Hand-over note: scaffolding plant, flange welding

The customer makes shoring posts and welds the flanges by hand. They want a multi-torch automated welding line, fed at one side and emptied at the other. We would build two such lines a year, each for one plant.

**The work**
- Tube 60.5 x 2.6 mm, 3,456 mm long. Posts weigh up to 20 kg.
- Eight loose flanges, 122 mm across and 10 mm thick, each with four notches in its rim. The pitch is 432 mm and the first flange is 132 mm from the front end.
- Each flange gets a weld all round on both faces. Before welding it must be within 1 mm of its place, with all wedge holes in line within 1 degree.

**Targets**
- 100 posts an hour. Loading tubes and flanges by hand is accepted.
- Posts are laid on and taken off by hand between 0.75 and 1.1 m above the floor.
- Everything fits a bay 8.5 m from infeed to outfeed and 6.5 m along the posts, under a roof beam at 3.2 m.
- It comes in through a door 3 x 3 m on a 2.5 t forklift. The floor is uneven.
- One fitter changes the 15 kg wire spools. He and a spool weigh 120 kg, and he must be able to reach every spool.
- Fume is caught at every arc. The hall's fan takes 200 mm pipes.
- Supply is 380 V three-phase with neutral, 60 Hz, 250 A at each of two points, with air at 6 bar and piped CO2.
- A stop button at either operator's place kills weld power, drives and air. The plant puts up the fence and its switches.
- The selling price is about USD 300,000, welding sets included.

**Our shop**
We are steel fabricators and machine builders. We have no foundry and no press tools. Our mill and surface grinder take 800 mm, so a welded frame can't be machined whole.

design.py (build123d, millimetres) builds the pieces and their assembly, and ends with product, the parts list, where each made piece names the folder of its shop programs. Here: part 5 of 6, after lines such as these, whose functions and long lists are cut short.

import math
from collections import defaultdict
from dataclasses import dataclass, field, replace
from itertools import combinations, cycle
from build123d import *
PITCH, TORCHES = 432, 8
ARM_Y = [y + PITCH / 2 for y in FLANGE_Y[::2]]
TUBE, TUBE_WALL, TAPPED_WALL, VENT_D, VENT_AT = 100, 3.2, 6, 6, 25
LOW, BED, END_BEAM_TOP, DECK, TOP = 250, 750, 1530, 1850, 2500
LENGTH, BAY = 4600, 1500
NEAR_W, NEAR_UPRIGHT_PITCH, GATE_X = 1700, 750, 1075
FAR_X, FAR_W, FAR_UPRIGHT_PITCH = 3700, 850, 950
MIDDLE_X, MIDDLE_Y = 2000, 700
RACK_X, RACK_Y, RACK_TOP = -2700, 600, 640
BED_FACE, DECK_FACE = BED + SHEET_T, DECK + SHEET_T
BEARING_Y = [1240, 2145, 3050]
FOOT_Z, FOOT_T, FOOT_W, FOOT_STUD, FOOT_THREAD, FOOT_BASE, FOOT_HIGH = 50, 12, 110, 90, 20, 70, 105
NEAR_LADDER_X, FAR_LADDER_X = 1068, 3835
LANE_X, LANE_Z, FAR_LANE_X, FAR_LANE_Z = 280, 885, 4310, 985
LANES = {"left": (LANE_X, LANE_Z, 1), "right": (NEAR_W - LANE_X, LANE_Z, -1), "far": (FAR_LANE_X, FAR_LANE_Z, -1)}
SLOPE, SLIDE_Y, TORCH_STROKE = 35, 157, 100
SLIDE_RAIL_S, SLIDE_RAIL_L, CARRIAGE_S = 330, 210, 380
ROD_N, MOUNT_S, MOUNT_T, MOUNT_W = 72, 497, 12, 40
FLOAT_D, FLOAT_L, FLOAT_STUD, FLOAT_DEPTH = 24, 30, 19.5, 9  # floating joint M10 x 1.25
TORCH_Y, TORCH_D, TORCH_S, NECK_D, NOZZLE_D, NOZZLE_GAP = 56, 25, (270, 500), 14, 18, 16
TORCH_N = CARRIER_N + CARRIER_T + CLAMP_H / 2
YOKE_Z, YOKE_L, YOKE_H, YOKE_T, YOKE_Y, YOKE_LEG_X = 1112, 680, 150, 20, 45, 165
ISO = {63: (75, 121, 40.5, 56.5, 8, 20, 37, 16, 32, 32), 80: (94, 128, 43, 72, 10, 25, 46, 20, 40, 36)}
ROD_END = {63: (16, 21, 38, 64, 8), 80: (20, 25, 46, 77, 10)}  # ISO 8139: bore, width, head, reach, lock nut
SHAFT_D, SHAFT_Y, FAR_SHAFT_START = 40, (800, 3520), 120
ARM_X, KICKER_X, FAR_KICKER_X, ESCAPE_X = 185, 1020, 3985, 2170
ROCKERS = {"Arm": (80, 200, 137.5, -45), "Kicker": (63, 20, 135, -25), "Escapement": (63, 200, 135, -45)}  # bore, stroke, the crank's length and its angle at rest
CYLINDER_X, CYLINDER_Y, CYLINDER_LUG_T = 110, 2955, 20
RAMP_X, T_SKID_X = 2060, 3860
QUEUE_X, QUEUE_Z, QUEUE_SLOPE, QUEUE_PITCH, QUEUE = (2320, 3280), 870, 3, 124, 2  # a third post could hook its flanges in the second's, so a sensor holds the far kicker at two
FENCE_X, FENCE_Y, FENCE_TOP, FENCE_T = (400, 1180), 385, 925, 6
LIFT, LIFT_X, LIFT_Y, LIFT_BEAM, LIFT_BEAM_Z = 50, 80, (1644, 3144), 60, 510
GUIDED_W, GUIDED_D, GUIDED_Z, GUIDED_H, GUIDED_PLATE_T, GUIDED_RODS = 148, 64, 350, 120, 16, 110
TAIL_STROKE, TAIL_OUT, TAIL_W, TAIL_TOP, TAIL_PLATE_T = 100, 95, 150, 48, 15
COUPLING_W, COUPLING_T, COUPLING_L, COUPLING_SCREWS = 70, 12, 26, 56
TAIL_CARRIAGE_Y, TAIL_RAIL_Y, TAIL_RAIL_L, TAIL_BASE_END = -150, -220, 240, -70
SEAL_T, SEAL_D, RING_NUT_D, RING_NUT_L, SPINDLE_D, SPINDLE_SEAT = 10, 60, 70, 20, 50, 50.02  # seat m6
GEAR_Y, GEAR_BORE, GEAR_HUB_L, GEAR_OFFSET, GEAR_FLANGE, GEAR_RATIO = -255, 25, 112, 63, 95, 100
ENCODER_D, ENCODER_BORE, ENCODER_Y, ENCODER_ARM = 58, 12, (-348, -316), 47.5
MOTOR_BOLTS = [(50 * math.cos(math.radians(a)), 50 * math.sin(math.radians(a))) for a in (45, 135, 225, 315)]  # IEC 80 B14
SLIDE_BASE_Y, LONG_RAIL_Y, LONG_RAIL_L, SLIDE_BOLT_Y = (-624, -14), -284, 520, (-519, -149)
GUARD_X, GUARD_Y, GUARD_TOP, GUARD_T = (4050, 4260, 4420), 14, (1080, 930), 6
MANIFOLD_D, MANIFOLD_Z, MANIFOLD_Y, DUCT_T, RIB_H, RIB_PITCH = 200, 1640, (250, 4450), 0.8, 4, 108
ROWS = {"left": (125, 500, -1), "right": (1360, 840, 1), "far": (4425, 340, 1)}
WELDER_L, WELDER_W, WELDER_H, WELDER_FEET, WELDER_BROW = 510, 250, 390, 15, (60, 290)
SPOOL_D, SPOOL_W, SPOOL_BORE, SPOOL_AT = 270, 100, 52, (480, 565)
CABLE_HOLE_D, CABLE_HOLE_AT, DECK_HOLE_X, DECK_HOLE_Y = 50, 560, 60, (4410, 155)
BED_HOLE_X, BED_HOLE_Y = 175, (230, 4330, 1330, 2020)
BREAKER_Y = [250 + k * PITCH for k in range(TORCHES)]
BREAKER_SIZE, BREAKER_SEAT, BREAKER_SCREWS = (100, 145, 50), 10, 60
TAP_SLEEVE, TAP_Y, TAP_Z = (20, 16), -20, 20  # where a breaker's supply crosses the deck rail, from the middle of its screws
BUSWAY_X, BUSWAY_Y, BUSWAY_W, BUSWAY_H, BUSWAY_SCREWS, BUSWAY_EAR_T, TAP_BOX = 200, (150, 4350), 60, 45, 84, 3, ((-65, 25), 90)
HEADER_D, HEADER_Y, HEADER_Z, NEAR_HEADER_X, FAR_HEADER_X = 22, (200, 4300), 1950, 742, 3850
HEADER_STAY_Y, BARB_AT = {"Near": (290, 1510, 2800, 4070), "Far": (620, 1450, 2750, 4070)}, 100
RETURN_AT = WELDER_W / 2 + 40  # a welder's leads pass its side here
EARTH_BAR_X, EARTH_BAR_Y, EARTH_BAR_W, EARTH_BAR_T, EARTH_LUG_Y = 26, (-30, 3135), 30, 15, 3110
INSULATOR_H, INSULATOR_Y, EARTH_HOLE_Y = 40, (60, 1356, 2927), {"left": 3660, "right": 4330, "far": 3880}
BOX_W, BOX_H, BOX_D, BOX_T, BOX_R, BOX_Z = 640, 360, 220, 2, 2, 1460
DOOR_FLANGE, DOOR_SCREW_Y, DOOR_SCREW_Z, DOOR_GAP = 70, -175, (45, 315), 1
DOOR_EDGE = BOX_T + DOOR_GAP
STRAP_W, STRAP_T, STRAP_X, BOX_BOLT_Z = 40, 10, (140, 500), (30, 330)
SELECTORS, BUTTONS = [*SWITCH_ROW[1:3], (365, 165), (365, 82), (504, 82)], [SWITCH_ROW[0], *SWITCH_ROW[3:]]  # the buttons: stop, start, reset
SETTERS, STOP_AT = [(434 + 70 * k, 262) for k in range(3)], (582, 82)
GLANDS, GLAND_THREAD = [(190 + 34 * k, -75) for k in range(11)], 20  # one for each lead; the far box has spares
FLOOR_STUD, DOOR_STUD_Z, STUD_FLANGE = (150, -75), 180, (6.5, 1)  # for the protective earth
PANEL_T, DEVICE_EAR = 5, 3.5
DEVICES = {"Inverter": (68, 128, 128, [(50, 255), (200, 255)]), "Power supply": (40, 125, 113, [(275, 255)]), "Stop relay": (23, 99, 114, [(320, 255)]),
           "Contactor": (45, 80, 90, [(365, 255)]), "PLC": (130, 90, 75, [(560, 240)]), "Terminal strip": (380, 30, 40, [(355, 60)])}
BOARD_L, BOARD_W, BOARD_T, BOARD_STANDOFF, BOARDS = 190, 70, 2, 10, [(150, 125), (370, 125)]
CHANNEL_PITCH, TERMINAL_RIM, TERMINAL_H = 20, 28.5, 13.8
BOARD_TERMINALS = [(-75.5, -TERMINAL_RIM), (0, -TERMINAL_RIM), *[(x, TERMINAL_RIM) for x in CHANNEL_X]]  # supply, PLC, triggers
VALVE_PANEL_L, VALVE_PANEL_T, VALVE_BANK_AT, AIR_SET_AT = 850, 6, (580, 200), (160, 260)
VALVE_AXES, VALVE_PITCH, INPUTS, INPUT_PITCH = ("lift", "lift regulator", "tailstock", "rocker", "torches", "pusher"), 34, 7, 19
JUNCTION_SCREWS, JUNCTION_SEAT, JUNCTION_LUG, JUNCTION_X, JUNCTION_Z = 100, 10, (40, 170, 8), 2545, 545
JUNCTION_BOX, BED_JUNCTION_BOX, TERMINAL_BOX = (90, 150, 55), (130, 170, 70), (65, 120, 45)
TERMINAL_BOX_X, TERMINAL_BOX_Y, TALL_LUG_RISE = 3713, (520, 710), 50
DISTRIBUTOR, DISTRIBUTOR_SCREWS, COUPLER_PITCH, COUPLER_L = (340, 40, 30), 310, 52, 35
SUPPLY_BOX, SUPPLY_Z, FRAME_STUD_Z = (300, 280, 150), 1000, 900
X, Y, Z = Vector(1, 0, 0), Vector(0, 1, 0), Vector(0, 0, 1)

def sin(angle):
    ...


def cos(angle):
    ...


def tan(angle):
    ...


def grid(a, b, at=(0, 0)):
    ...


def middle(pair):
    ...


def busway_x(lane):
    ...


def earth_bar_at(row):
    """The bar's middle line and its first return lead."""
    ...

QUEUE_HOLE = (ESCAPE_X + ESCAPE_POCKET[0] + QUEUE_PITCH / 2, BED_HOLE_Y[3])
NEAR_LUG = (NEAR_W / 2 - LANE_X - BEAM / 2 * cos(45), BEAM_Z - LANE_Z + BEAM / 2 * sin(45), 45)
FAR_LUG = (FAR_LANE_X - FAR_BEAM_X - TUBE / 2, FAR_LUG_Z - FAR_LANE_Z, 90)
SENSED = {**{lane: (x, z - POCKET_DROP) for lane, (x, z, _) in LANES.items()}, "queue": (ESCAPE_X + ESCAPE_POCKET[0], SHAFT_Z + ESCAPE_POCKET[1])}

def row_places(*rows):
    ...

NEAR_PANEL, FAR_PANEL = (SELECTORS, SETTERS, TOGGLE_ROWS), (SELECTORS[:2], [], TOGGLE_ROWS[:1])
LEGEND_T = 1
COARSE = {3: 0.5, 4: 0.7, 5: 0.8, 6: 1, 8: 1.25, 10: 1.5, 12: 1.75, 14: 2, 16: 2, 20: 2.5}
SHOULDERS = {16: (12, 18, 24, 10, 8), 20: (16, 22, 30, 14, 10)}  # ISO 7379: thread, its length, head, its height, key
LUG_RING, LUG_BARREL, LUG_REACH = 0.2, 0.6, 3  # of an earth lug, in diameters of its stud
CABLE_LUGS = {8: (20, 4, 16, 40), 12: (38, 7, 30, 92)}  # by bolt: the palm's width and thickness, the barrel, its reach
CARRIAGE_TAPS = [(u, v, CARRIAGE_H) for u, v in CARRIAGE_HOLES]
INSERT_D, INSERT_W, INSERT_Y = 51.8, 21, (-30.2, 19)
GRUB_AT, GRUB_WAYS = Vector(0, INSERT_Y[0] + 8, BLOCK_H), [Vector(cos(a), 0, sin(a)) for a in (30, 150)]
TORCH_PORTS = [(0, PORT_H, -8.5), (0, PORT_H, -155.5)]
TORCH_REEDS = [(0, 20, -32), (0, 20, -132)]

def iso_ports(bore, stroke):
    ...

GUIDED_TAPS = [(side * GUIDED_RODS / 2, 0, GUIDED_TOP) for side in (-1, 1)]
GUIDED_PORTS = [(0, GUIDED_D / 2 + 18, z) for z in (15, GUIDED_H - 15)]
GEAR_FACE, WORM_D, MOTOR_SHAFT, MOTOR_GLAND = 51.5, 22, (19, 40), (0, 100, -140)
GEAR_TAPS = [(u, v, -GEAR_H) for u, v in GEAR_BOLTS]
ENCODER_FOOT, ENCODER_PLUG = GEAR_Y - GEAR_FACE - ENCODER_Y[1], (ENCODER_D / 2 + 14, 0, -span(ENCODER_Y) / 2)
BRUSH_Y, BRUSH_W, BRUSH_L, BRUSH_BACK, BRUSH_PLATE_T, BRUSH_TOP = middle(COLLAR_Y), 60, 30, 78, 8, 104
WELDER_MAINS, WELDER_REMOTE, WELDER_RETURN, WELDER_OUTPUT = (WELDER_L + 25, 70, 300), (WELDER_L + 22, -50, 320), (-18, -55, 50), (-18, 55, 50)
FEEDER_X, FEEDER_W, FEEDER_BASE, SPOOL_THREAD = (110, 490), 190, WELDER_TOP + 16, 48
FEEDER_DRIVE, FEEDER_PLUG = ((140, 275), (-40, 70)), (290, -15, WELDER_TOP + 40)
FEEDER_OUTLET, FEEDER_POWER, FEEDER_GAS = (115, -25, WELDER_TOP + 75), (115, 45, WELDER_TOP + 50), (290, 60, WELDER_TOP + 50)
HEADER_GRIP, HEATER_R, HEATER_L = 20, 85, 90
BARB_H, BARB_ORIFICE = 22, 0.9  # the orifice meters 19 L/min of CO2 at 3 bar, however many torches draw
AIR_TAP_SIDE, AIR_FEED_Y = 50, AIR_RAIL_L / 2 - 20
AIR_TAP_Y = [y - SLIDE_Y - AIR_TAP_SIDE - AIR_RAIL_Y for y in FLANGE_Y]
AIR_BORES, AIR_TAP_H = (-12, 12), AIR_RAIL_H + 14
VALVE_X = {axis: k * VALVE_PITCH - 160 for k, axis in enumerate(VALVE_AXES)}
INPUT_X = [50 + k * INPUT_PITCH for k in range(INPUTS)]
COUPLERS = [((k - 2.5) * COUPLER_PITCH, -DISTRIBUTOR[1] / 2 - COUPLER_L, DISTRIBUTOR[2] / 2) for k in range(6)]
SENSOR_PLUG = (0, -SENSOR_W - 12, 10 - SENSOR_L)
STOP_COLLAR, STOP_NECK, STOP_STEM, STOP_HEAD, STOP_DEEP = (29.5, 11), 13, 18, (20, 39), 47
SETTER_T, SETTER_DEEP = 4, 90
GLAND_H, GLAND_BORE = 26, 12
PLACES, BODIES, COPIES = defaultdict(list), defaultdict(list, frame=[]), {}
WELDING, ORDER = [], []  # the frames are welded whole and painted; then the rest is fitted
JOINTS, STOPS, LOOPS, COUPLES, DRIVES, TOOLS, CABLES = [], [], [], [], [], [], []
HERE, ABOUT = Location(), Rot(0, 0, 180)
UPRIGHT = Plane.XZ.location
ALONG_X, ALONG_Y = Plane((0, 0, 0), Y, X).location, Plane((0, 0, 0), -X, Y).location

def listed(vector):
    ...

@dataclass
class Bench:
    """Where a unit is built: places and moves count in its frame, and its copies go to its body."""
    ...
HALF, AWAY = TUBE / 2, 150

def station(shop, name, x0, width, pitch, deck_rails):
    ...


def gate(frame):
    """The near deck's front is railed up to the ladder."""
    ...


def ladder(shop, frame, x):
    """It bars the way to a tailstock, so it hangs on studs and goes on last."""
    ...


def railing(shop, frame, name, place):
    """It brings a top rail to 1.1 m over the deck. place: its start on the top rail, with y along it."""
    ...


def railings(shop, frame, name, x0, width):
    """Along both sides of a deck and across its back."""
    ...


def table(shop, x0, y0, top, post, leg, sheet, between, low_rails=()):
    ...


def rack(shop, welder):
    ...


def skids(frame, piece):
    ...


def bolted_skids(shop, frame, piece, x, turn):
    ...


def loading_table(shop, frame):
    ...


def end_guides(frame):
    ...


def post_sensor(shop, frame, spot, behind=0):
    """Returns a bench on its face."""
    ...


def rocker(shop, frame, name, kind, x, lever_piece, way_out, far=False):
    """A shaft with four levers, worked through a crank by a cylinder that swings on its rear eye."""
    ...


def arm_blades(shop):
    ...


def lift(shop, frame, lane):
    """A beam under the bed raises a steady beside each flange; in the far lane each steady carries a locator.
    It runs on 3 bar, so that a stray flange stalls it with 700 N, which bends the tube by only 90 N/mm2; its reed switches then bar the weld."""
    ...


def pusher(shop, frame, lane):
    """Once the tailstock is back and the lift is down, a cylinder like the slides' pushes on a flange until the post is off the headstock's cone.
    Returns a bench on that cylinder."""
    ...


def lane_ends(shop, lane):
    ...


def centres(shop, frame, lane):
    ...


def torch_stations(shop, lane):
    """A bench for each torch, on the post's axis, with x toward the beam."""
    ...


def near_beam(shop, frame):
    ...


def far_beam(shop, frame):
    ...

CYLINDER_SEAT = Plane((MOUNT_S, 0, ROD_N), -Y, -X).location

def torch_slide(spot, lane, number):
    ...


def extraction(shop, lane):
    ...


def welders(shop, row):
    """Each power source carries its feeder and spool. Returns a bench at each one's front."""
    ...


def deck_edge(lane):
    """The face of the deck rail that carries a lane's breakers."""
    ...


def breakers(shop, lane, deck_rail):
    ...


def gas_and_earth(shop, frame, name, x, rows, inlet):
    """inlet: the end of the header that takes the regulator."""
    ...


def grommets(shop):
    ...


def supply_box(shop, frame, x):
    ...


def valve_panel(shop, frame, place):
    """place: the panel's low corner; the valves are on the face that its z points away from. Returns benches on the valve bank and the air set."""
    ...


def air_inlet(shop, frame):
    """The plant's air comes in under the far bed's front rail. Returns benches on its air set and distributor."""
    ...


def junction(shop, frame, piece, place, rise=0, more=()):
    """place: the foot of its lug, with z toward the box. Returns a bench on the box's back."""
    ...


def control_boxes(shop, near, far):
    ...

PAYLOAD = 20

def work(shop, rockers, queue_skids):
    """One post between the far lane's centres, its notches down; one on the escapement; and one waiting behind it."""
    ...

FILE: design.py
def build_line():
    welder, shop = Bench(WELDING), Bench(ORDER)
    near = station(welder, "Near", 0, NEAR_W, NEAR_UPRIGHT_PITCH, ["Breaker rail"] * 2)
    gate(near)
    far = station(welder, "Far", FAR_X, FAR_W, FAR_UPRIGHT_PITCH, ["Long rail", "Breaker rail"])
    bed = table(welder, MIDDLE_X, MIDDLE_Y, BED, "Bed post", "Leg", "Middle bed sheet", BEARING_Y, [2 * BAY + HALF])
    stop_lead(shop, rack(shop, welder))
    grommets(shop)
    frames = {"left": near, "right": near, "far": far}
    for lane, frame in frames.items():
        lift(shop, frame, lane)

    barrels = {}
    for name, kind, frame, x, piece, way_out, point in (
            ("arms", "Arm", near, ARM_X, "Arm heel", -X, LANES["left"][:2]), ("right kicker", "Kicker", near, KICKER_X, "Near kicker", X, LANES["right"][:2]),
            ("far kicker", "Kicker", far, FAR_KICKER_X, "Far kicker", X, LANES["far"][:2]),
            ("escapement", "Escapement", bed, ESCAPE_X, "Escapement rocker", X, SENSED["queue"])):
        levers, barrels[name] = rocker(shop, frame, name, kind, x, piece, way_out, frame is far)
        TOOLS.append({"on": levers[1], "at": [point[0], ARM_Y[1], point[1]], "payload_kg": PAYLOAD})
    skids(near, "Cross skid")
    skids(near, "Lane stop")
    skids(far, "Far lane stop")
    end_guides(near)
    queue_skids = skids(bed, "Queue skid")
    bolted_skids(shop, bed, "Feed ramp", RAMP_X, ABOUT)
    bolted_skids(shop, far, "Discharge skid", T_SKID_X, HERE)
    pushers = {lane: pusher(shop, frame, lane) for lane, frame in frames.items()}
    sensors = {spot: post_sensor(shop, frame, spot) for spot, frame in frames.items()}
    sensors["queue"] = [post_sensor(shop, bed, "queue", k * QUEUE_PITCH) for k in range(QUEUE)]

    air_rails = {**near_beam(shop, near), "far": far_beam(shop, far)}
    tails = {lane: centres(shop, frame, lane) for lane, frame in frames.items()}
    far.put("Stand guard", [Pos(0, GUARD_Y, BED) * UPRIGHT], -Y * 50)
    slides = {lane: [torch_slide(spot, lane, k + 1) for k, spot in enumerate(torch_stations(shop, lane))] for lane in LANES}
    for k, lane in enumerate(LANES, 1):
        breakers(shop, lane, f"Breaker rail-{k}")
        extraction(shop, lane)
    arm_blades(shop)
    loading_table(shop, far)

    gas_and_earth(shop, near, "Near", NEAR_HEADER_X, ("left", "right"), 0)
    gas_and_earth(shop, far, "Far", FAR_HEADER_X, ("far",), 1)
    sources = {row: welders(shop, row) for row in ROWS}
    supply_box(shop, near, NEAR_W - HALF)
    supply_box(shop, far, FAR_X + FAR_W - HALF)

    banks = {lane: valve_panel(shop, near, Plane((NEAR_W - TUBE + 14, y, LOW), -Y, -X).location) for lane, y in (("left", 2 * BAY), ("right", 3 * BAY))}
    banks["far"] = valve_panel(shop, far, Pos(FAR_X + TUBE - 14, TUBE, LOW) * ALONG_X)
    junction(shop, bed, "Bed junction box", Pos(JUNCTION_X, MIDDLE_Y + 20, LOW) * UPRIGHT)
    junction(shop, far, "Junction box", Pos(FAR_X + HALF + 20, 0, JUNCTION_Z) * UPRIGHT)
    terminals = [junction(shop, far, "Terminal box", Plane((TERMINAL_BOX_X, y, LOW), -Y, -X).location, rise) for y, rise in zip(TERMINAL_BOX_Y, (0, TALL_LUG_RISE))]
    inlet_hoses(shop, *air_inlet(shop, far), banks["far"][1])
    boxes = control_boxes(shop, near, far)
    railings(shop, near, "Near", 0, NEAR_W)
    railing(shop, near, "Gate", Pos(TUBE, HALF, TOP) * Rot(0, 0, -90))
    railings(shop, far, "Far", FAR_X, FAR_W)
    ladder(shop, near, NEAR_LADDER_X)
    ladder(shop, far, FAR_LADDER_X)
    work(shop, levers, queue_skids)
    wire_line(shop, slides, sources, air_rails, banks, tails, pushers, barrels, sensors, terminals, boxes)


# ---------------------------------------------------------------- cables and hoses
RUBBER, SHEATH, AIR_HOSE, GAS_HOSE, EARTH_WIRE = "black rubber", "#d9d2bf plastic", "black plastic", "#4f7fb8 plastic", "#a9c23a plastic"
TORCH_CABLE, WELD_LEAD, EARTH_LEAD, FEED, MAINS, TRUNK, CONTROL, HOSE, THIN, SIGNAL, WIRE = 16, 14, 28, 35, 12, 10, 8, 8, 6, 4, 1.2
UNDER_BED, UNDER_LIFT, HOSE_SAG, ON_FLOOR = BED - TUBE - 25, LIFT_BEAM_Z - 40, 380, 5
STRIP_L, _, STRIP_D, ((STRIP_X, STRIP_Z),) = DEVICES["Terminal strip"]
STRIP_FACE = -BOX_T - PANEL_T - STRIP_D
SLOT, BELOW_SLOT = (z - LOW - VALVE_BANK_AT[1] for z in (BED - TUBE - 60, UNDER_LIFT))
TRUNK_SIDE, TRUNK_Z, BUNDLE_R, BEHIND_BEAM, BEFORE_FRAME, CROSSING = 15, HEADER_Z + 35, 15, LENGTH - 190, -50, 2700


def cable(d, finish, corners, radius=0):
    """Runs straight from corner to corner and rounds each; a corner is a body and a point."""
    legs = [b - a for (_, a), (_, b) in zip(corners, corners[1:])]
    room = [leg.length * (0.98 if k in (0, len(legs) - 1) else 0.49) for k, leg in enumerate(legs)]
    stations = [(*corners[0], legs[0])]
    for k, (body, at) in enumerate(corners[1:-1]):
        cut = min(room[k], room[k + 1], max(d, (radius or 4 * d) * tan(legs[k].get_angle(legs[k + 1]) / 2)))
        stations += [(body, at - legs[k].normalized() * cut, legs[k]), (body, at + legs[k + 1].normalized() * cut, legs[k + 1])]
    stations.append((*corners[-1], legs[-1]))
    CABLES.append({"d": d, "finish": finish, "through": [[body, listed(at), listed(way.normalized())] for body, at, way in stations]})


def past_uprights(y, pitch):
    """The nearest place where a lead gets out between the deck's uprights."""
    off = (y - HALF + pitch / 2) % pitch - pitch / 2
    clear = HALF + 2 * MAINS
    return y if abs(off) > clear else y - off + math.copysign(clear, off)


def lug_height(d):
    """Of a lead that leaves an earth bar, over the deck."""
    return INSULATOR_H + EARTH_BAR_T + CABLE_LUGS[d][2] / 2 + 1


def earth_lead(shop, lane):
    (x, y), z, hole = earth_bar_at(lane), DECK_FACE + lug_height(12), EARTH_HOLE_Y[lane]
    brush = lane_ends(shop, lane)[1].on(f"{lane} length").corners((0, BRUSH_Y, BRUSH_TOP + 250), (0, BRUSH_Y, BRUSH_TOP))
    cable(EARTH_LEAD, RUBBER, shop.corners((x, y + EARTH_LUG_Y + CABLE_LUGS[12][3], z), (x, hole, z), (x, hole, MANIFOLD_Z)) + brush, 3 * EARTH_LEAD)


def wire_welder(shop, spot, row, k, slide):
    """Weld current runs from the source through feeder, torch, post, brush and earth bar back to the source."""
    front, first, facing = ROWS[row]
    y, far, side = first + k * PITCH, row == "far", RETURN_AT
    header_x, rail_x = FAR_HEADER_X if far else NEAR_HEADER_X, deck_edge(row)
    back = abs(header_x - front)

    _, v, w = FEEDER_OUTLET
    moving = slide.on(f"{row} torch {k + 1}")
    round_the_side = spot.corners(FEEDER_OUTLET, (45, v, w), (45, -side, w), (CABLE_HOLE_AT, -side, 230))
    if far:
        way_down = shop.corners((FAR_X - 130, y + side, DECK + 110)) + moving.corners((TORCH_S[1] + 440, TORCH_Y, TORCH_N))
    else:
        way_down = spot.corners((CABLE_HOLE_AT, 0, 130), (CABLE_HOLE_AT, 0, -TUBE)) + moving.corners((TORCH_S[1] + 330, TORCH_Y, TORCH_N))
    cable(TORCH_CABLE, RUBBER, round_the_side + way_down + moving.corners((TORCH_S[1], TORCH_Y, TORCH_N)), 200 if far else 70)

    u, high = SPOOL_AT
    cable(WIRE, "copper", spot.corners((u - 60, v, high - 106), (u - 100, v, w), (FEEDER_DRIVE[0][1], v, w)), 150)

    (u, v, w), (_, _, high) = WELDER_OUTPUT, FEEDER_POWER
    cable(WELD_LEAD, RUBBER, spot.corners((u / 2, v + 15, w), (u / 2, side, w), (55, side, high), (55, *FEEDER_POWER[1:]), FEEDER_POWER))
    lug, top = back - EARTH_BAR_X - CABLE_LUGS[8][3], lug_height(8)
    cable(WELD_LEAD, RUBBER, spot.corners((u / 2, -v - 15, w), (u / 2, -side, w), (lug - 180, -side, w), (lug - 60, -side, top), (lug, -side, top)))

    gap, (u, v, w) = facing * PITCH / 2, WELDER_MAINS
    out, breaker_top = past_uprights(BREAKER_Y[k] if row == "right" else y - PITCH / 2, FAR_UPRIGHT_PITCH if far else NEAR_UPRIGHT_PITCH), DECK - TUBE + BREAKER_SIZE[1]
    outside = rail_x + facing * BREAKER_SIZE[2] / 2
    cable(MAINS, RUBBER, spot.corners(WELDER_MAINS, (u + 50, v, w), (u + 50, gap, w), (WELDER_L - 100, gap, 20), (TUBE + 120 - abs(rail_x - front), gap, 20))
          + shop.corners((rail_x - facing * (TUBE + 20), out, DECK + 90), (outside, out, DECK + 110), (outside, BREAKER_Y[k] + (out - BREAKER_Y[k]) / 5, breaker_top)))

    u, v, w = FEEDER_GAS
    barb = HEADER_Z + HEADER_D / 2 + BARB_H - DECK_FACE
    cable(THIN, GAS_HOSE, spot.corners(FEEDER_GAS, (u + 22, v, w), (u + 22, side - 20, w), (back - 90, side - 20, w - 40), (back, BARB_AT, 280), (back, BARB_AT, barb)), 60)
    u, v, w = WELDER_REMOTE
    cable(CONTROL, RUBBER, spot.corners(WELDER_REMOTE, (u + 35, v, w), (u + 35, 25 - side, w), (FEEDER_PLUG[0] + 40, 25 - side, FEEDER_PLUG[2]), (FEEDER_PLUG[0] + 40, *FEEDER_PLUG[1:]), FEEDER_PLUG))
    cable(THIN, SHEATH, spot.corners((u, v, w - 50), (u + 25, v, w - 50)) + shop.corners((header_x + facing * TRUNK_SIDE, y - facing * v, TRUNK_Z + 50), (header_x + facing * TRUNK_SIDE, y - facing * v, TRUNK_Z)))


def heater_lead(shop, x, y, spot):
    """The gas heater plugs into the nearest welder."""
    u, v, w = WELDER_REMOTE
    last = spot.corners((u + 55, v + 22, w - 25), (u, v + 22, w - 25))
    cable(THIN, RUBBER, shop.corners((x, y, HEADER_Z + HEATER_R), (x, y, last[0][1].Z)) + last, 50)


def reed_link(cylinder):
    """The two switches of a small cylinder share one lead."""
    (u, v, front), (_, _, back) = TORCH_REEDS
    cable(3, SHEATH, cylinder.corners((u, v - 3, front - 12), (u, v - 3, back + 12)))


SMALL_WAYS, RAIL_WAYS = [*TORCH_PORTS, TORCH_REEDS[1]], [*AIR_BORES, 0]
LINES, THIN_LINES = ([(d, AIR_HOSE), (d, AIR_HOSE), (SIGNAL, SHEATH)] for d in (HOSE, THIN))


def slide_hoses(slide, lane, k, rail):
    spot, tap_y = slide.at(Rot(0, SLOPE, 0)), AIR_TAP_Y[k if lane == "left" else -1 - k]
    reed_link(slide.at(CYLINDER_SEAT))
    for line, (_, high, back), bore, out in zip(THIN_LINES, SMALL_WAYS, RAIL_WAYS, (60, 35, 48)):
        s, n = MOUNT_S - back, ROD_N + high
        round_the_beam = (FAR_LUG[0] + TUBE + AIR_TAP_H + out, -AIR_TAP_SIDE, 420) if lane == "far" else (NEAR_LUG[0] - 60 - out, -AIR_TAP_SIDE, 200)
        cable(*line, slide.corners((s, 0, n), (s, 0, n + 30), (s, -AIR_TAP_SIDE, n + 30)) + spot.corners(round_the_beam)
              + rail.corners((bore, tap_y, AIR_TAP_H + out), (bore, tap_y, AIR_TAP_H)), 40)


def bed_hole(lane, end):
    x, _, side = LANES[lane]
    return Vector(x + side * BED_HOLE_X, BED_HOLE_Y[end], 0)


def barrel_ways(bore, stroke):
    """A cylinder's two ports and, between them, its reed switches."""
    ports = iso_ports(bore, stroke)
    return [*ports, (ISO[bore][0] / 2 - 1.5, 0, middle([z for _, _, z in ports]))]


def sensor_lead(sensor):
    u, v, w = SENSOR_PLUG
    return sensor.corners((u, v - 30, w), SENSOR_PLUG)


def lane_air(shop, lane, bank, air_set, rail, tail, pusher, barrel, sensor):
    """From the valves through the panel's slot and along the underside of the bed. Each axis has one valve, and its switches have an input socket."""
    x, _, side = LANES[lane]
    far, inputs = lane == "far", iter(INPUT_X)
    columns = (FAR_X + 200 + 9 * k if far else x + side * (400 + 9 * k) for k in range(20))
    cable(12, AIR_HOSE, air_set.corners((-105, 0, 20), (-145, 0, 20)) + bank.corners((225, 0, 20), (185, 0, 20)))
    cable(SIGNAL, SHEATH, air_set.corners((-105, -15, 50), (-145, -15, 50)) + bank.corners((225, -30, 25), (185, -30, 25)))

    def outlets(axis):
        return VALVE_X[axis] - 8, VALVE_X[axis] + 8, next(inputs)

    def under_bed(u, y, column=None):
        column, start = column or next(columns), bank.point(u, 0, 0)[1]
        return bank.corners((u, 64, 21), (u, SLOT, 21), (u, SLOT, -45), (u, BELOW_SLOT, -45)) + shop.corners((column, start, UNDER_LIFT), (column, start, UNDER_BED), (column, y, UNDER_BED))

    def through_bed(u, end, k, top):
        hole = bed_hole(lane, end) + Vector(14 * cos(60 * k), 14 * sin(60 * k), 0)
        way = under_bed(u, hole.Y)
        column, low = way[-1][1].X, HOSE_SAG + 25 * k if (lane, end) == ("right", 0) else UNDER_BED - 70
        return way + shop.corners((column, hole.Y, low), (hole.X, hole.Y, low), (hole.X, hole.Y, top))

    for y, axis in zip(LIFT_Y, VALVE_AXES):  # the regulator's plate repeats the lift valve's two outlets
        for line, outlet, (_, v, w) in zip(LINES, outlets(axis), [*GUIDED_PORTS, (0, GUIDED_D / 2, GUIDED_H / 2)]):
            way, lift_x = under_bed(outlet, y + v + 70), x - side * LIFT_X
            cable(*line, way + shop.corners((way[-1][1].X, y + v + 70, GUIDED_Z + w), (lift_x, y + v + 70, GUIDED_Z + w), (lift_x, y + v, GUIDED_Z + w)))
    for k, (line, outlet, (u, v, w)) in enumerate(zip(LINES, outlets("tailstock"), barrel_ways(63, TAIL_STROKE))):
        cable(*line, through_bed(outlet, 0, k, BED + 60) + tail.corners((BED_HOLE_X - 40, v, w), (u, v, w)), 120)
    for k, (line, outlet, (u, v, w)) in enumerate(zip(LINES, outlets("rocker"), barrel_ways(*ROCKERS["Arm" if lane == "left" else "Kicker"][:2]))):
        last = barrel.corners((u + 70 + 12 * k, v, w), (u, v, w))
        cable(*line, under_bed(outlet, CYLINDER_Y + math.copysign(120, bank.point(0, 0, 0)[1] - CYLINDER_Y), last[0][1].X) + last)
    for k, (line, u, bore) in enumerate(zip(LINES, outlets("torches"), RAIL_WAYS)):
        last = rail.corners((bore, AIR_FEED_Y, AIR_TAP_H + 45 + 15 * k), (bore, AIR_FEED_Y, AIR_TAP_H))
        end = last[0][1]
        if far:
            way = bank.corners((u, 64, 21), (u, 130, 21)) + shop.corners((end.X, TUBE + 30 + 15 * k, BED - 170), (end.X, TUBE + 30 + 15 * k, end.Z))
        else:
            way = through_bed(u, int(lane == "left"), 3 + k, FENCE_TOP + 15)
            way += shop.corners((end.X, way[-1][1].Y, FENCE_TOP + 15))
        cable(*line, way + last, 120)
    reed_link(pusher)
    for k, (line, outlet, (u, v, w)) in enumerate(zip(THIN_LINES, outlets("pusher"), SMALL_WAYS)):
        last = pusher.corners((u, v + 45, w), (u, v, w))
        cable(*line, through_bed(outlet, 2, 2 * k, last[0][1].Z) + last, 40)
    last = sensor_lead(sensor)
    cable(SIGNAL, SHEATH, through_bed(next(inputs), 3, 0, last[0][1].Z) + last, 25)


def inlet_hoses(shop, inlet, distributor, air_set):
    """One coupler feeds the far lane, and a spare hose hangs between two more; the near lanes take the plant's air at their own air sets."""
    cable(12, AIR_HOSE, inlet.corners((-105, 25, 15)) + distributor.corners((DISTRIBUTOR[0] / 2, -15, 15)))
    (a, v, w), (b, _, _) = COUPLERS[1], COUPLERS[-1]
    cable(HOSE, SHEATH, distributor.corners((a, v, w), (a, v - 160, w), (b, v - 160, w), (b, v, w)), 100)
    first, last = distributor.corners(COUPLERS[0], (COUPLERS[0][0], v - 110, w)), air_set.corners((140, 0, 170), (140, 0, 20), (105, 0, 20))
    (x, _, z), outside = first[-1][1], last[0][1].X
    cable(TRUNK, AIR_HOSE, first + shop.corners((x, -20, z), (outside, -20, z)) + last, 3 * TRUNK)


def stop_lead(shop, box):
    """From the rack's stop button under the beds, over the link cable, to the fence's terminals at the far station's front."""
    start = box.corners((0, -TERMINAL_BOX[1] / 2, TERMINAL_BOX[2] / 2))
    (outside, y, _), inside = start[0][1], RACK_X + TUBE + 40
    under, low = RACK_TOP - TUBE - 40, ON_FLOOR + THIN
    x, front, end = FAR_X + HALF + 20, -JUNCTION_LUG[2] - JUNCTION_BOX[2] / 2, JUNCTION_Z + (JUNCTION_LUG[1] - JUNCTION_BOX[1]) / 2
    cable(THIN, RUBBER, start + shop.corners((outside, y, under), (inside, y, under), (inside, y, low), (x + 70, y, low), (x + 70, front, low), (x, front, low), (x, front, end)))


def drive_leads(end, hand):
    """The last corners of the leads to motor and encoder."""
    reach, y = GEAR_FLANGE - MOTOR_GLAND[2], GEAR_Y + MOTOR_GLAND[1]
    plug, at = -ENCODER_PLUG[0], ENCODER_Y[1] + ENCODER_PLUG[2]
    return (end.corners((hand * (reach + 150), y, GEAR_OFFSET), (hand * reach, y, GEAR_OFFSET)),
            end.corners((plug - 40, at - 70, 0), (plug - 40, at, 0), (plug, at, 0)))


def gland_lead(box, k, drop):
    x, y = GLANDS[k]
    return box.corners((x, STRIP_FACE, STRIP_Z), (x, y, STRIP_Z), (x, y, -GLAND_H - drop))


def wire_box(box, panel, lanes):
    """A loom from each device, board and switch to the terminal strip."""
    selectors, setters, rows = panel
    looms = [[(x, STRIP_FACE - 8, z - high / 2), (x, STRIP_FACE - 8, STRIP_Z + 60)] for name, (_, high, _, places) in DEVICES.items() if name != "Terminal strip" for x, z in places[:lanes]]
    screws = -BOX_T - PANEL_T - BOARD_STANDOFF - BOARD_T - TERMINAL_H
    looms += [[(x + u, screws, z + v), (x + u, STRIP_FACE - 15, z + v)] for x, z in BOARDS[:lanes] for u, v in BOARD_TERMINALS]
    backs = [(at, 57) for at in (*selectors, *BUTTONS)] + [(at, SETTER_DEEP) for at in setters] + [(STOP_AT, STOP_DEEP - LEGEND_T)] + [(row[:2], 22) for row in rows]
    looms += [[(x, deep - BOX_D, z), (x, deep + 15 - BOX_D, z), (x, deep + 15 - BOX_D, STRIP_Z + 60)][:3 if z > STRIP_Z + 90 else 2] for (x, z), deep in backs]
    for k, loom in enumerate(sorted(looms)):
        x = STRIP_X + (STRIP_L - 20) * (k / (len(looms) - 1) - 0.5)
        cable(4, SHEATH, box.corners(*loom, (x, STRIP_FACE - 35, STRIP_Z + 25), (x, STRIP_FACE, STRIP_Z + 3)))
    end, (x, y), reach, high = STRIP_X - STRIP_L / 2, FLOOR_STUD, LUG_REACH * 5, BOX_T + STUD_FLANGE[1] + LUG_BARREL * 5
    cable(4, EARTH_WIRE, box.corners((x, y + reach, high), (x, STRIP_FACE + 15, high), (x, STRIP_FACE + 15, STRIP_Z), (end, STRIP_FACE + 15, STRIP_Z)), 12)
    cable(4, EARTH_WIRE, box.corners((DOOR_EDGE + high, DOOR_SCREW_Y, DOOR_STUD_Z - reach), (DOOR_EDGE + high, DOOR_SCREW_Y, STRIP_Z + 30), (60, DOOR_SCREW_Y, 25), (110, STRIP_FACE + 25, STRIP_Z), (end, STRIP_FACE + 25, STRIP_Z)), 30)


def on_bank(bank):
    node = INPUT_X[INPUTS // 2]
    return bank.corners((node, -40, 130), (node, -40, 72))


def trigger_trunk(shop, row, hole_y, last_y):
    """One pair of cores for each welder of a row."""
    header_x = FAR_HEADER_X if row == "far" else NEAR_HEADER_X
    x = header_x + ROWS[row][2] * TRUNK_SIDE
    return shop.corners((header_x + DECK_HOLE_X, hole_y, TRUNK_Z + 40), (x, hole_y + math.copysign(TUBE, last_y - hole_y), TRUNK_Z), (x, last_y, TRUNK_Z))


def breaker_feed(shop, lane):
    """From the supply box to the end of the lane's busway, and from each tap box through the deck rail into its breaker's back."""
    x, side, edge = busway_x(lane), LANES[lane][2], deck_edge(lane)
    box_x = (FAR_X + FAR_W if lane == "far" else NEAR_W) - HALF
    y, z, top = LENGTH + STRAP_T + SUPPLY_BOX[2] / 2 + side * FEED, SUPPLY_Z + middle(BOX_BOLT_Z) + SUPPLY_BOX[1] / 2, DECK - TUBE - BUSWAY_H / 2
    cable(FEED, RUBBER, shop.corners((box_x, y, z), (box_x, y, z + 120), (x, y, z + 120), (x, y, top), (x, BUSWAY_Y[1], top)), 3 * FEED)
    for y in BREAKER_Y:
        cable(MAINS, RUBBER, shop.corners(*[(end, y + TAP_Y, DECK - HALF + TAP_Z) for end in (x - side * BUSWAY_W / 2, edge - side * BREAKER_SEAT)]))


def frame_earth(shop, x):
    low, side, y = SUPPLY_Z + middle(BOX_BOLT_Z) - SUPPLY_BOX[1] / 2, x - 2 * STRAP_W, LENGTH + LUG_BARREL * 10
    cable(MAINS, EARTH_WIRE, shop.corners((side, LENGTH + 30, low), (side, y, FRAME_STUD_Z), (x - LUG_REACH * 10, y, FRAME_STUD_Z)))


def supply_side(shop, x, out, k):
    """Lead 0 feeds the controls, and lead 1 holds the feed breakers in."""
    y, z = LENGTH + STRAP_T + SUPPLY_BOX[2] / 2, SUPPLY_Z + middle(BOX_BOLT_Z) - 40 * k
    return shop.corners((x + out * (SUPPLY_BOX[0] / 2 + 60), y, z), (x + out * SUPPLY_BOX[0] / 2, y, z))


def wire_near(shop, box, banks):
    """A pale bundle, nine leads round two trunks, leaves the box, enters the yoke and runs inside the torch beam to the far end."""
    centre = NEAR_W / 2
    bundle = [(BUNDLE_R * cos(a), BUNDLE_R * sin(a)) for a in range(0, 360, 40)] + [(side * TRUNK / 2, 0) for side in (-1, 1)]

    def to_yoke(k):
        x, z = centre + bundle[k][0], YOKE_Z + bundle[k][1]
        return gland_lead(box, k, 60 + 10 * (len(bundle) - k)) + shop.corners((x - 60, -90, z + 70), (x, -30, z), (x, 200, z))

    def through_beam(k):
        way = to_yoke(k)[:-1]
        return way + shop.corners((way[-1][1].X, BEHIND_BEAM, way[-1][1].Z))

    for k, (lane, side) in enumerate((("left", -1), ("right", 1))):
        motor, encoder = drive_leads(lane_ends(shop, lane)[1].on(f"{lane} length"), side)
        low = shop.corners((centre + side * 110, BEHIND_BEAM, BED + 110))
        cable(CONTROL, SHEATH, through_beam(k) + low + motor, 150)
        cable(THIN, SHEATH, through_beam(2 + k) + low + encoder, 150)
        hole, last = bed_hole(lane, 1), banks[lane].corners((190, BELOW_SLOT, -45), (190, SLOT, -45), (190, SLOT, 130)) + on_bank(banks[lane])
        cable(CONTROL, SHEATH, through_beam(4 + k) + shop.corners((centre + side * 90, BEHIND_BEAM, BED + 90), (hole.X, hole.Y, BED + 90), (hole.X, hole.Y, UNDER_LIFT), (hole.X, last[0][1].Y, UNDER_LIFT)) + last, 60)
        cable((CONTROL, THIN)[k], SHEATH, through_beam(6 + k) + shop.corners((NEAR_W - 400, BEHIND_BEAM, YOKE_Z + 130 - 40 * k)) + supply_side(shop, NEAR_W - HALF, -1, k), 150)
        y = DECK_HOLE_Y[0] - side * TRUNK
        cable(TRUNK, SHEATH, through_beam(9 + k) + shop.corners((NEAR_HEADER_X + DECK_HOLE_X, y, YOKE_Z + 200)) + trigger_trunk(shop, lane, y, ROWS[lane][1] - 60), 100)
    frame_earth(shop, NEAR_W - HALF)
    hole = bed_hole("right", 0)
    return to_yoke(8) + shop.corners((hole.X, hole.Y, BED + 170), (hole.X, hole.Y, ON_FLOOR))

def wire_far(shop, box, bank, barrel, sensors, terminals, link):
    """link: the way from the near box down to the floor; it carries the stop circuit and the controllers' handshake."""
    def along_front(k, z):
        x, y, top = FAR_X + FAR_W - 16 - 9 * k, -30, BOX_Z - GLAND_H - 60
        return gland_lead(box, k, 50) + shop.corners((x, y, top), (x, y, z))

    def along_side(k, row, end):
        x, y, z = FAR_X + FAR_W + 10, 30 + 12 * row, BED - TUBE + 30 + 12 * row
        return gland_lead(box, k, 50) + shop.corners((x, y, BOX_Z - TUBE), (x, y, z), (x, end, z))

    for k, last in enumerate(drive_leads(lane_ends(shop, "far")[1].on("far length"), 1)):
        d, (x, y, _) = (CONTROL, THIN)[k], bed_hole("far", 1) + Y * 12 * k
        way = along_side(k, k, y - TUBE)
        way += shop.corners((way[-1][1].X, y, UNDER_BED - 30), (x, y, UNDER_BED - 30), (x, y, FAR_LANE_Z), (last[0][1].X, y + 50, FAR_LANE_Z))
        cable(d, RUBBER, way + last[k:], 60)
        way = along_side((4, 8)[k], 2 + k, LENGTH - 2 * TUBE)
        cable(d, RUBBER, way + supply_side(shop, FAR_X + FAR_W - HALF, 1, k), 60)
    (first, second), (half, top, deep) = terminals, [size / 2 for size in TERMINAL_BOX]
    last = first.corners((half, 0, deep))
    cable(CONTROL, RUBBER, along_front(2, last[0][1].Z) + shop.corners((last[0][1].X, BEFORE_FRAME, last[0][1].Z)) + last)
    cable(CONTROL, RUBBER, first.corners((-half, TALL_LUG_RISE / 2, deep)) + second.corners((half, -TALL_LUG_RISE / 2, deep)))
    cable(CONTROL, RUBBER, second.corners((0, top, deep), (0, top + 50, deep), (90, top + 50, deep + 50)) + on_bank(bank))
    x, y, low = FAR_HEADER_X + DECK_HOLE_X, DECK_HOLE_Y[1], END_BEAM_TOP - 180
    cable(TRUNK, RUBBER, along_front(3, low - 80) + shop.corners((x + 400, BEFORE_FRAME, low - 80), (x + 200, y, low), (x, y, low)) + trigger_trunk(shop, "far", y, row_places("far")[-1] + 60))
    x, top = FAR_X + HALF + 20, JUNCTION_Z + JUNCTION_LUG[1] / 2 + JUNCTION_BOX[1] / 2
    cable(CONTROL, RUBBER, along_front(5, top + 60) + shop.corners((x, BEFORE_FRAME, top + 60), (x, BEFORE_FRAME, top)))

    def on_floor(k, y):
        return along_front(k, LOW + 60) + shop.corners((FAR_X + FAR_W - 200, -30, LOW + 60), (FAR_X + FAR_W - 200, 2 * TUBE, LOW + 60), (FAR_X + FAR_W - 200, 3 * TUBE, ON_FLOOR), (FAR_X + FAR_W - 200, y, ON_FLOOR))

    def bed_box(u):
        y, top = MIDDLE_Y + 20 - JUNCTION_LUG[2] - BED_JUNCTION_BOX[2] / 2, LOW + BED_JUNCTION_BOX[1]
        return shop.corners((JUNCTION_X + u, y, top), (JUNCTION_X + u, y, top + 70), (JUNCTION_X + u, MIDDLE_Y + 300, top + 70))

    cable(CONTROL, RUBBER, bed_box(45) + shop.corners((JUNCTION_X + 45, CROSSING, UNDER_LIFT), (JUNCTION_X + 45, CROSSING, ON_FLOOR)) + on_floor(6, CROSSING)[::-1], 60)
    cable(THIN, RUBBER, link + shop.corners((link[-1][1].X, MIDDLE_Y + 300, ON_FLOOR), (MIDDLE_X - 80, MIDDLE_Y + 300, ON_FLOOR), (MIDDLE_X - 80, CROSSING + 30, ON_FLOOR)) + on_floor(7, CROSSING + 30)[::-1], 60)
    air, across = bank.corners((-330, 0, 20), (-185, 0, 20)), CROSSING - 30
    cable(HOSE, AIR_HOSE, bed_box(25) + shop.corners((JUNCTION_X + 25, across, UNDER_LIFT), (JUNCTION_X + 25, across, ON_FLOOR), (FAR_X + 200, across, ON_FLOOR),
                                                     (FAR_X + 200, air[0][1].Y, ON_FLOOR), (FAR_X + 200, air[0][1].Y, air[0][1].Z)) + air, 60)
    for k, (line, (u, v, w)) in enumerate(zip(LINES, barrel_ways(*ROCKERS["Escapement"][:2]))):
        cable(*line, bed_box(25 * k - 45) + shop.corners((JUNCTION_X + 25 * k - 45, CYLINDER_Y, UNDER_BED - 80)) + barrel.corners((u + 70, v, w), (u, v, w)))
    for k, last in enumerate(map(sensor_lead, sensors)):
        x, y = QUEUE_HOLE[0] + 10 * k - 5, QUEUE_HOLE[1]
        cable(SIGNAL, SHEATH, bed_box(6 * k - 60) + shop.corners((x, y, UNDER_BED - 80), (x, y, last[0][1].Z)) + last, 25)
    frame_earth(shop, FAR_X + FAR_W - HALF)


def wire_line(shop, slides, sources, air_rails, banks, tails, pushers, barrels, sensors, terminals, boxes):
    for lane, rocker_name in zip(LANES, ("arms", "right kicker", "far kicker")):
        for k in range(TORCHES):
            wire_welder(shop, sources[lane][k], lane, k, slides[lane][k])
            slide_hoses(slides[lane][k], lane, k, air_rails[lane])
        lane_air(shop, lane, *banks[lane], air_rails[lane], tails[lane], pushers[lane], barrels[rocker_name], sensors[lane])
        earth_lead(shop, lane)
        breaker_feed(shop, lane)
    heater_lead(shop, NEAR_HEADER_X, HEADER_Y[0] - HEATER_L / 4, sources["left"][0])
    heater_lead(shop, FAR_HEADER_X, HEADER_Y[1] + HEATER_L / 4, sources["far"][-1])
    wire_box(boxes[0], NEAR_PANEL, 2)
    wire_box(boxes[1], FAR_PANEL, 1)
    link = wire_near(shop, boxes[0], {lane: bank for lane, (bank, _) in banks.items()})
    wire_far(shop, boxes[1], banks["far"][0], barrels["escapement"], sensors["queue"], terminals, link)


# ---------------------------------------------------------------- what each piece is
GREEN, PALE, ORANGE, RUST, BLACK, BLUE = "#6fbf82 paint", "#b4d79a paint", "#e07b4a paint", "#a8623f paint", "#262322 paint", "#4f7196 paint"
STEEL = "mild steel S235"
MADE = {
    (STEEL, GREEN): "Post, Leg, Low rail, Long rail, Breaker rail, Top rail, Upright, Near cross rail, Far cross rail, Near hanger rail, Far hanger rail, Near end beam, Far end beam, Gate rail, "
                    "Gate strut, Table rail, Table cross rail, Bed post, Rack post, Rack leg, Tube cap, Foot plate, Foot gusset, Near deck sheet, Far deck sheet, Beam gusset, "
                    "Box strap, Header stay, Junction lug, Arm cylinder lug, Kicker cylinder lug, Escapement cylinder lug, Clevis bridge, Clevis cheek, Lift bracket, Bed pad, Hand rail pad, Rack stub, Rack sole, Tall junction lug",
    (STEEL, "#5c5650 paint"): "Near bed sheet, Far bed sheet, Middle bed sheet, Rack sheet, Near gas header, Far gas header",
    (STEEL, BLACK): "Rack rail, Rack stop, Lane stop, Far lane stop, Near pusher mount, Far pusher mount, Ladder stile, Ladder rung, Ladder stay, Stay plate, Side hand rail, Near hand rail, Far hand rail, Gate hand rail, Hand rail post, Yoke pad, Yoke base, Yoke leg, Yoke plate, Beam cheek, Near torch beam, Far torch beam, Hose duct, Torch lug, "
                    "Hub, Arm heel, Near kicker, Far kicker, Escapement rocker, Arm crank, Kicker crank, Dog wheel, Bearing pad, Cleat, Cross skid, Queue skid, Lift beam, Lift pad, "
                    "Near locator stem, Far locator stem, Headstock housing, Headstock plate, Lane stand, Stand guard, Slide bed, Valve panel, "
                    "Box frame arm, Box frame end, End guide, End fence, Loading table, Loading bracket, Near sensor stand, Far sensor stand, Queue sensor stand, Inlet panel",
    (STEEL, ORANGE): "Arm blade, Discharge skid, Feed ramp, Rack arm, Slide base, Cylinder mount, Torch carrier, Clamp strip",
    (STEEL, "bright steel"): "Shim, Locator sleeve",
    (STEEL, RUST): "Tailstock base, Tailstock front, Tailstock rear, Tailstock ring, Tailstock cover, Centre foot, Centre block",
    ("steel DC01", PALE): "Box shell, Box top, Box floor, Near box door, Far box door",
    ("steel C45", "bright steel"): "Rocking shaft, Far rocking shaft, Pusher pad, Guide rod, Lead screw, Spindle, Live centre",
    ("case-hardening steel 16MnCr5", "blackened steel"): "Locator, Pawl",
    ("galvanised steel DX51D", "zinc steel"): "Manifold hanger",
    ("aluminium 5052-H32", "aluminium"): "Near torch bracket, Far torch bracket, Mounting plate, Long legend strip, Middle legend strip, Short legend strip, Legend plate, Name plate",
    ("aluminium 1050-H14", "aluminium"): "Hood, Manifold cap",
    ("phosphor bronze", "bronze"): "Lead nut, Lead bearing",
    ("copper", "copper"): "Earth collar, Earth bar",
    ("phenolic laminate", "#6b4226 plastic"): "Torch clamp, Steady, Bearing cup",
    ("FR4", "green"): "Relay board",
}


def thread(d, depth, along, points, male=False, pitch=None):
    return [{"male": male, "d": d, "pitch": pitch or COARSE[d], "from": listed(Vector(p)), "to": listed(Vector(p) + along * depth)} for p in points]


def unit(name, **parts):
    """The pieces of one bought thing: material, finish, grams, and any threads."""
    return {piece.replace("_", " "): {"bought": name, "material": material, "finish": finish, "grams": grams, **({"threads": sum(threads, [])} if threads else {})}
            for piece, (material, finish, grams, *threads) in parts.items()}


def iso_unit(name, bore, stroke, grams, eye):
    _, _, _, spacing, screw, _, shoulder, rod, reach, _ = ISO[bore]
    return unit(f"ISO 15552 air cylinder {bore} x {stroke}{eye}, with reed switches and flow controls",
                **{f"{name}_cylinder": ("aluminium", "anodised aluminium", grams[0], thread(screw, 16, -Z, [(u, v, 0) for u, v in grid(spacing, spacing)])),
                   f"{name}_cylinder_rod": ("chromed steel C45", "chrome", grams[1], thread(rod, reach, Z, [(0, 0, shoulder)], True, 1.5))})


def fasteners():
    standards = {"Cap screw": "ISO4762", "Pan screw": "ISO7045", "Tapping screw": "TAPPING", "Clinch nut": "CLINCH", "Set screw": "ISO4026", "Nut": "ISO4032", "Thin nut": "ISO4035", "Stop nut": "ISO7040", "Washer": "ISO7089", "Dowel": "ISO2338"}
    for piece in PLACES:
        kind, _, size = piece.rpartition(" ")
        if kind in standards:
            yield piece, {"bought": f"{standards[kind]} {size}"}
        elif kind in ("Flange bolt", "Shoulder screw"):
            d, length = map(int, size.strip("M").split("x"))
            name, (m, reach) = (f"hex flange bolt M{d} x {length}, class 8.8, zinc plated, DIN 6921", (d, length)) if kind == "Flange bolt" else (f"shoulder screw {d} x {length}, ISO 7379, 12.9, with locking patch", SHOULDERS[d][:2])
            yield piece, {"bought": name, "material": "steel", "finish": "zinc steel", "threads": thread(m, reach, -Z, [ORIGIN], True)}


ORIGIN = (0, 0, 0)
BEARING_STEEL, DUCT_STEEL = "bearing steel 100Cr6", "galvanised steel"
BOUGHT = {
    **unit("levelling foot M20 x 80, steel base 70, 2000 kg", Levelling_foot=("steel", "zinc steel", 520, thread(FOOT_THREAD, FOOT_HIGH - 24, -Z, [(0, 0, FOOT_HIGH)], True))),
    **unit(f"profile rail size 20, {SLIDE_RAIL_L} long", Torch_rail=(BEARING_STEEL, "ground steel", 465)),
    **unit(f"profile rail size 20, {TAIL_RAIL_L} long", Tailstock_rail=(BEARING_STEEL, "ground steel", 530)),
    **unit(f"profile rail size 20, {LONG_RAIL_L} long", Length_rail=(BEARING_STEEL, "ground steel", 1150)),
    **unit("ball carriage for profile rail size 20, with wipers", Carriage=(BEARING_STEEL, "ground steel", 300, thread(5, 8, -Z, CARRIAGE_TAPS))),
    **unit("cast plummer unit for a 40 shaft, 49.2 high, bolts 137 apart, insert tapped for two M8 grub screws", Pillow_block=("cast iron", BLACK, 1380),
           Pillow_block_outer_ring=(BEARING_STEEL, "bright steel", 341),
           Pillow_block_inner_ring=(BEARING_STEEL, "bright steel", 275, *[thread(8, (INSERT_D - SHAFT_D) / 2, out, [GRUB_AT + out * SHAFT_D / 2]) for out in GRUB_WAYS])),
    **unit("taper roller bearing 30210, 50 x 90 x 21.75", Taper_bearing_cup=(BEARING_STEEL, "ground steel", 178), Taper_bearing_cone=(BEARING_STEEL, "ground steel", 362)),
    "Centre bearing outer ring": {"bought": "BEARING 6205"}, "Centre bearing inner ring": {"bought": "BEARING 6205"},
    **unit("bore circlip DIN 472 90 x 3, groove 93.5 x 3.15", Circlip=("spring steel", "blackened steel", 33)),
    **unit("rotary shaft seal 60 x 90 x 10, type A, nbr", Front_seal=("rubber", "black rubber", 45)),
    **unit("rotary shaft seal 70 x 90 x 10, type A, nbr", Rear_seal=("rubber", "black rubber", 35)),
    **unit("self-locking precision ring nut M50 x 1.5, 70 x 20, ground outside", Ring_nut=("steel", "blackened steel", 290, thread(SPINDLE_D, RING_NUT_L, Z, [ORIGIN], pitch=1.5))),
    **unit("parallel key 8 x 7 x 50, DIN 6885 A", Spindle_key=("steel C45", "bright steel", 21)),
    **unit("handwheel 160 with handle, bore 14, cross drilled 5", Handwheel=("aluminium", BLACK, 620)),
    **unit("female rod end M16 x 1.5, bore 16, ISO 8139", Kicker_rod_end=("steel", "zinc steel", 220, thread(16, ISO[63][8] - 4, Z, [(0, 0, -ROD_END[63][3])], pitch=1.5))),
    **unit("female rod end M20 x 1.5, bore 20, ISO 8139", Arm_rod_end=("steel", "zinc steel", 400, thread(20, ISO[80][8] - 4, Z, [(0, 0, -ROD_END[80][3])], pitch=1.5))),
    **unit("ISO 6432 round air cylinder 25 x 100, 295 N at 6 bar, with flow controls and reed switches", Torch_cylinder=("stainless steel 304", "aluminium", 240, thread(22, 22, Z, [ORIGIN], True, 1.5)),
           Torch_cylinder_rod=("stainless steel", "chrome", 137, thread(10, 22, Z, [(0, 0, 28)], True, 1.25))),
    **iso_unit("Tailstock", 63, 100, (1750, 670), " with pilot check valve"), **iso_unit("Kicker", *ROCKERS["Kicker"][:2], (1780, 480), " with rear eye"),
    **iso_unit("Escapement", *ROCKERS["Escapement"][:2], (2600, 920), " with rear eye and pilot check valves"), **iso_unit("Arm", *ROCKERS["Arm"][:2], (4300, 1450), " with rear eye and pilot check valves"),
    **unit("floating joint M10 x 1.25 for a cylinder's rod, 0.5 offset, 5 degrees, 2.5 kN",
           Floating_joint=("steel", "zinc steel", 90, thread(10, FLOAT_STUD, -Z, [ORIGIN], True, 1.25), thread(10, FLOAT_DEPTH + 1, -Z, [(0, 0, FLOAT_L)], pitch=1.25))),
    **unit("flanged floating coupling M16 x 1.5 for a cylinder's rod, 1 offset, 11 kN", Rod_coupling=("steel", "zinc steel", 470, thread(16, COUPLING_L, Z, [ORIGIN], pitch=1.5))),
    **unit("keyless locking bush 40 x 53, a self-centring slit clamp with eight M6 screws, 750 N m", Locking_bush=("steel", "bright steel", 700)),
    **unit("rubber mounting bush with steel sleeve for M8, for an 18 hole in 10 mm plate", Gearbox_bush=("rubber", "black rubber", 9)),
    **unit("tube cable lug M8 for 35 mm2", Return_lug=("copper", "zinc steel", 25)),
    **unit("tube cable lug M12 for 240 mm2", Earth_lead_lug=("copper", "zinc steel", 230)),
    **unit("flanged weld stud M5 x 12, ISO 13918 PT, copper plated", Earth_stud=("steel", "copper", 2, thread(5, 12, Z, [(0, 0, STUD_FLANGE[1])], True))),
    **unit("inductive sensor 40 x 40, 20 mm range, weld-field immune, 24 V, with M12 plug", Post_sensor=("PA6", "yellow plastic", 130)),
    **unit("cylinder nose nut M22 x 1.5", Nose_nut=("steel", "zinc steel", 20, thread(22, 10, Z, [ORIGIN], pitch=1.5))),
    **unit("serrated ring lug M5 for 4 mm2 earth wire", Earth_lug=("brass", "zinc steel", 1.5)),
    **unit("serrated ring lug M10 for 50 mm2 earth wire", Large_earth_lug=("brass", "zinc steel", 14)),
    **unit("weld stud M10 x 16, ISO 13918, copper plated", Weld_stud=("steel", "copper", 9, thread(10, 14, Z, [(0, 0, 2)], True))),
    **unit("guided air cylinder 50 x 50, 589 N at 3 bar, with reed switches and flow controls", Lift_cylinder=("aluminium", "anodised aluminium", 2500),
           Lift_cylinder_plate=("steel", "chrome", 1900, thread(10, 18, -Z, GUIDED_TAPS))),
    **unit("worm gearbox size 63, 100 to 1, hollow output 25, IEC 80 B14 input, 118 N m",
           Gearbox_case=("aluminium", BLUE, 3900, thread(8, 19, Z, GEAR_TAPS), *[thread(8, 14, -side * Y, [(0, side * GEAR_FACE, ENCODER_ARM)]) for side in (-1, 1)]),
           Gearbox_wheel=("bronze", "bronze", 1700), Gearbox_worm=("steel", "ground steel", 600)),
    **unit("IEC 80 B14 three-phase motor 0.55 kW, 4 poles, 220 V 60 Hz 2.6 A, 1700 rpm, with thermal protector",
           Motor_stator=("aluminium", "#4a5560 paint", 6300, thread(6, 13, -Z, [(u, v, 0) for u, v in MOTOR_BOLTS])), Motor_rotor=("steel", "bright steel", 2700)),
    **unit("hollow-shaft encoder 58, bore 12 with clamp, 1000 pulses and index, 24 V", Encoder=("aluminium", "black plastic", 220), Encoder_hub=("stainless steel", "bright steel", 60)),
    **unit("three earth brushes 60 x 30 in an insulated holder with constant-force springs, 1350 A at 25 A/cm2", Brush_holder=("brass", "brass", 1100), Brush=("copper graphite", "copper", 310)),
    **unit("air-cooled CO2 machine torch 350 A, with swan neck", Torch=("brass", "#8a7a6a plastic", 850)),
    **unit("inverter CO2 welder 350 A, three-phase 380 V 9 kVA, with fan", Welder_case=("steel", BLUE, 26000), Welder_front=("ABS", "#8d8a88 plastic", 1200), Welder_back=("steel", BLACK, 1800)),
    **unit("four-roll wire feeder 24 V with gas valve, driver board and spool hub",
           Feeder_frame=("steel", BLUE, 4200, thread(SPOOL_THREAD, 18, -Y, [(SPOOL_AT[0], -SPOOL_W / 2, SPOOL_AT[1])], True, 3)), Feeder_drive=("aluminium", BLACK, 4500)),
    **unit("spool hub nut M48 x 3", Spool_nut=("PA6", "#55524f plastic", 60, thread(SPOOL_THREAD, 16, Z, [ORIGIN], pitch=3))),
    **unit("spool 270 x 100, bore 52, with 15 kg of 1.2 mm welding wire", Spool=("PS", "#e8dfd2 plastic", 600), Spool_wire=("steel", "copper", 15000)),
    **unit("enclosed three-pole circuit breaker 380 V 20 A", Breaker=("PC", "#b9c2c4 plastic", 650)),
    **unit("supply box with lockable isolator, 380 V 250 A, a 125 A breaker with 24 V undervoltage release for each feed, a 16 A one for the controls, and earth terminal", Supply_box=("steel", "light grey paint", 9000)),
    **unit("busbar trunking 160 A, three poles and earth, 4200 long, with end feed and eight tap boxes", Busway=("aluminium", "light grey paint", 17000)),
    **unit("nylon lead-through sleeve 20 x 16 x 100 with collar", Tap_sleeve=("PA6", "black plastic", 14)),
    **unit("junction box 24 V, 90 x 150, with terminals for the fence's switches", Junction_box=("ABS", "#e6dcc3 plastic", 300)),
    **unit("terminal box 24 V, 65 x 120", Terminal_box=("ABS", "#e6dcc3 plastic", 180)),
    **unit("emergency stop button in a box 65 x 120, 40 mm head, twist release, 2 NC", Stop_box=("ABS", "yellow plastic", 220), Stop_box_head=("PA6", "red plastic", 14)),
    **unit("air distributor G1/2 with six self-closing couplers", Air_distributor=("aluminium", "aluminium", 1100)),
    **unit("valve and sensor box 24 V, 130 x 170, with one 5/2 solenoid valve", Bed_junction_box=("ABS", "#e6dcc3 plastic", 900)),
    **unit("busbar insulator 40, M8", Insulator=("bakelite", "#8c2f22 plastic", 90, thread(8, 12, -Z, [ORIGIN], True), thread(8, 14, -Z, [(0, 0, INSULATOR_H)]))),
    **unit("CO2 regulator with heater 220 V 600 W, thermostat, gauge and flow tube, compression fitting 22", Gas_regulator=("brass", "#3a332c paint", 5500)),
    **unit("compression end cap for 22 tube", Header_cap=("brass", "brass", 90)),
    **unit("hose barb M6 for 6 mm hose, with 0.9 mm metering orifice, thread coated with sealant", Hose_barb=("brass", "brass", 7, thread(6, 6, -Z, [ORIGIN], True))),
    **unit("spiral duct 200 x 4200 with eight branches 125", Left_manifold=(DUCT_STEEL, "zinc steel", 17500)),
    **unit("spiral duct 200 x 4200 with eight branches 125, set forward", Offset_manifold=(DUCT_STEEL, "zinc steel", 17500)),
    **unit("spiral duct 200 with one bend", Riser=(DUCT_STEEL, "zinc steel", 5400)),
    **unit("spiral duct 200 with two bends", Exhaust=(DUCT_STEEL, "zinc steel", 10000)),
    **unit("semi-rigid aluminium duct 125 x 440 with beaded ends", Left_drop=("aluminium", "aluminium", 380)),
    **unit("semi-rigid aluminium duct 125 x 510 with beaded ends", Right_drop=("aluminium", "aluminium", 440)),
    **unit("semi-rigid aluminium duct 125 x 335 with beaded ends", Far_drop=("aluminium", "aluminium", 330)),
    **unit("twin-bore air rail 40 x 20 x 3500 with push-in fittings, pilot check valve and a bus hub for eight pairs of reed switches", Air_rail=("aluminium", BLACK, 5500)),
    **unit("fieldbus valve bank, 24 V: five 5/2 solenoid valves of 1.5 W, a 3 bar regulator plate, seven input sockets", Valve_bank=("aluminium", "#35322f plastic", 4500)),
    **unit("air set G1/2: filter, regulator, gauge, soft-start dump valve 24 V", Air_set=("aluminium", "#d8d2c4 paint", 1800)),
    **unit("frequency inverter 0.75 kW, 220 V, 4.2 A, with safe torque off and overload protection", Inverter=("PC", "dark grey plastic", 900)),
    **unit("enclosed power supply 220 V to 24 V, 10 A, fused", Power_supply=("aluminium", "aluminium", 900)),
    **unit("two-channel stop relay 24 V with manual reset", Stop_relay=("PA6", "yellow plastic", 200)),
    **unit("contactor 18 A, coil 24 V", Contactor=("PA6", "light grey plastic", 380)),
    **unit("PLC 24 V, 64 inputs, 32 transistor outputs, two counters, fieldbus master", PLC=("PC", "dark grey plastic", 800)),
    **unit("double-deck terminal strip, 120 ways, with fuses and earth stud", Terminal_strip=("PA6", "light grey plastic", 600)),
    **unit("nylon spacer 3.2 x 6 x 10", Board_spacer=("PA6", "white plastic", 0.3)),
    **unit("panel selector switch 22 mm, 2 positions, 24 V", Selector=("PA6", "black plastic", 60, thread(22, 22, -Z, [ORIGIN], True, 1.5))),
    **unit("panel push button 22 mm, 24 V", Push_button=("PA6", "#b5483c plastic", 50, thread(22, 22, -Z, [ORIGIN], True, 1.5))),
    **unit("emergency stop button 22 mm, 40 mm head, twist release, 2 NC", Stop_button_body=("PA6", "black plastic", 14, thread(22, STOP_NECK, -Z, [ORIGIN], True, 1.5)),
           Stop_button_head=("PA6", "red plastic", 14), Stop_button_nut=("PA6", "grey plastic", 4, thread(22, 6, -Z, [(0, 0, -BOX_T)], pitch=1.5)), Stop_button_contacts=("PA6", "grey plastic", 28)),
    **unit("panel nut M22 x 1.5", Panel_nut_M22=("PA6", "black plastic", 3, thread(22, 6, Z, [ORIGIN], pitch=1.5))),
    **unit("toggle switch M12, on-off, 24 V", Toggle=("brass", "chrome", 20, thread(12, 11, Z, [ORIGIN], True, 0.75))),
    **unit("panel nut M12 x 0.75", Toggle_nut=("brass", "chrome", 1.2, thread(12, 2.5, Z, [ORIGIN], pitch=0.75))),
    **unit("panel speed setter 60 x 100, 24 V, 0 to 10 V out", Speed_setter=("ABS", "#4b4348 plastic", 300)),
    **unit("cable gland M20 x 1.5, cable 5 to 12 mm, nylon", Gland=("PA6", "light grey plastic", 10, thread(GLAND_THREAD, 10, -Z, [ORIGIN], True, 1.5))),
    **unit("gland lock nut M20 x 1.5", Gland_nut=("PA6", "light grey plastic", 2, thread(GLAND_THREAD, 6, Z, [ORIGIN], pitch=1.5))),
    **unit("rubber grommet for a 50 hole in 3 mm sheet, EPDM", Grommet=("rubber", "black rubber", 10)),
    **unit("self-adhesive foam edge guard 25 x 26", Edge_pad=("foam", "#f1ead8 plastic", 30)),
    "Work post": {"bought": "shoring post 60.5 x 2.6 x 3456 with eight flanges", "material": "steel", "finish": "#6e6a60 paint", "grams": 16500, "prop": True},
}
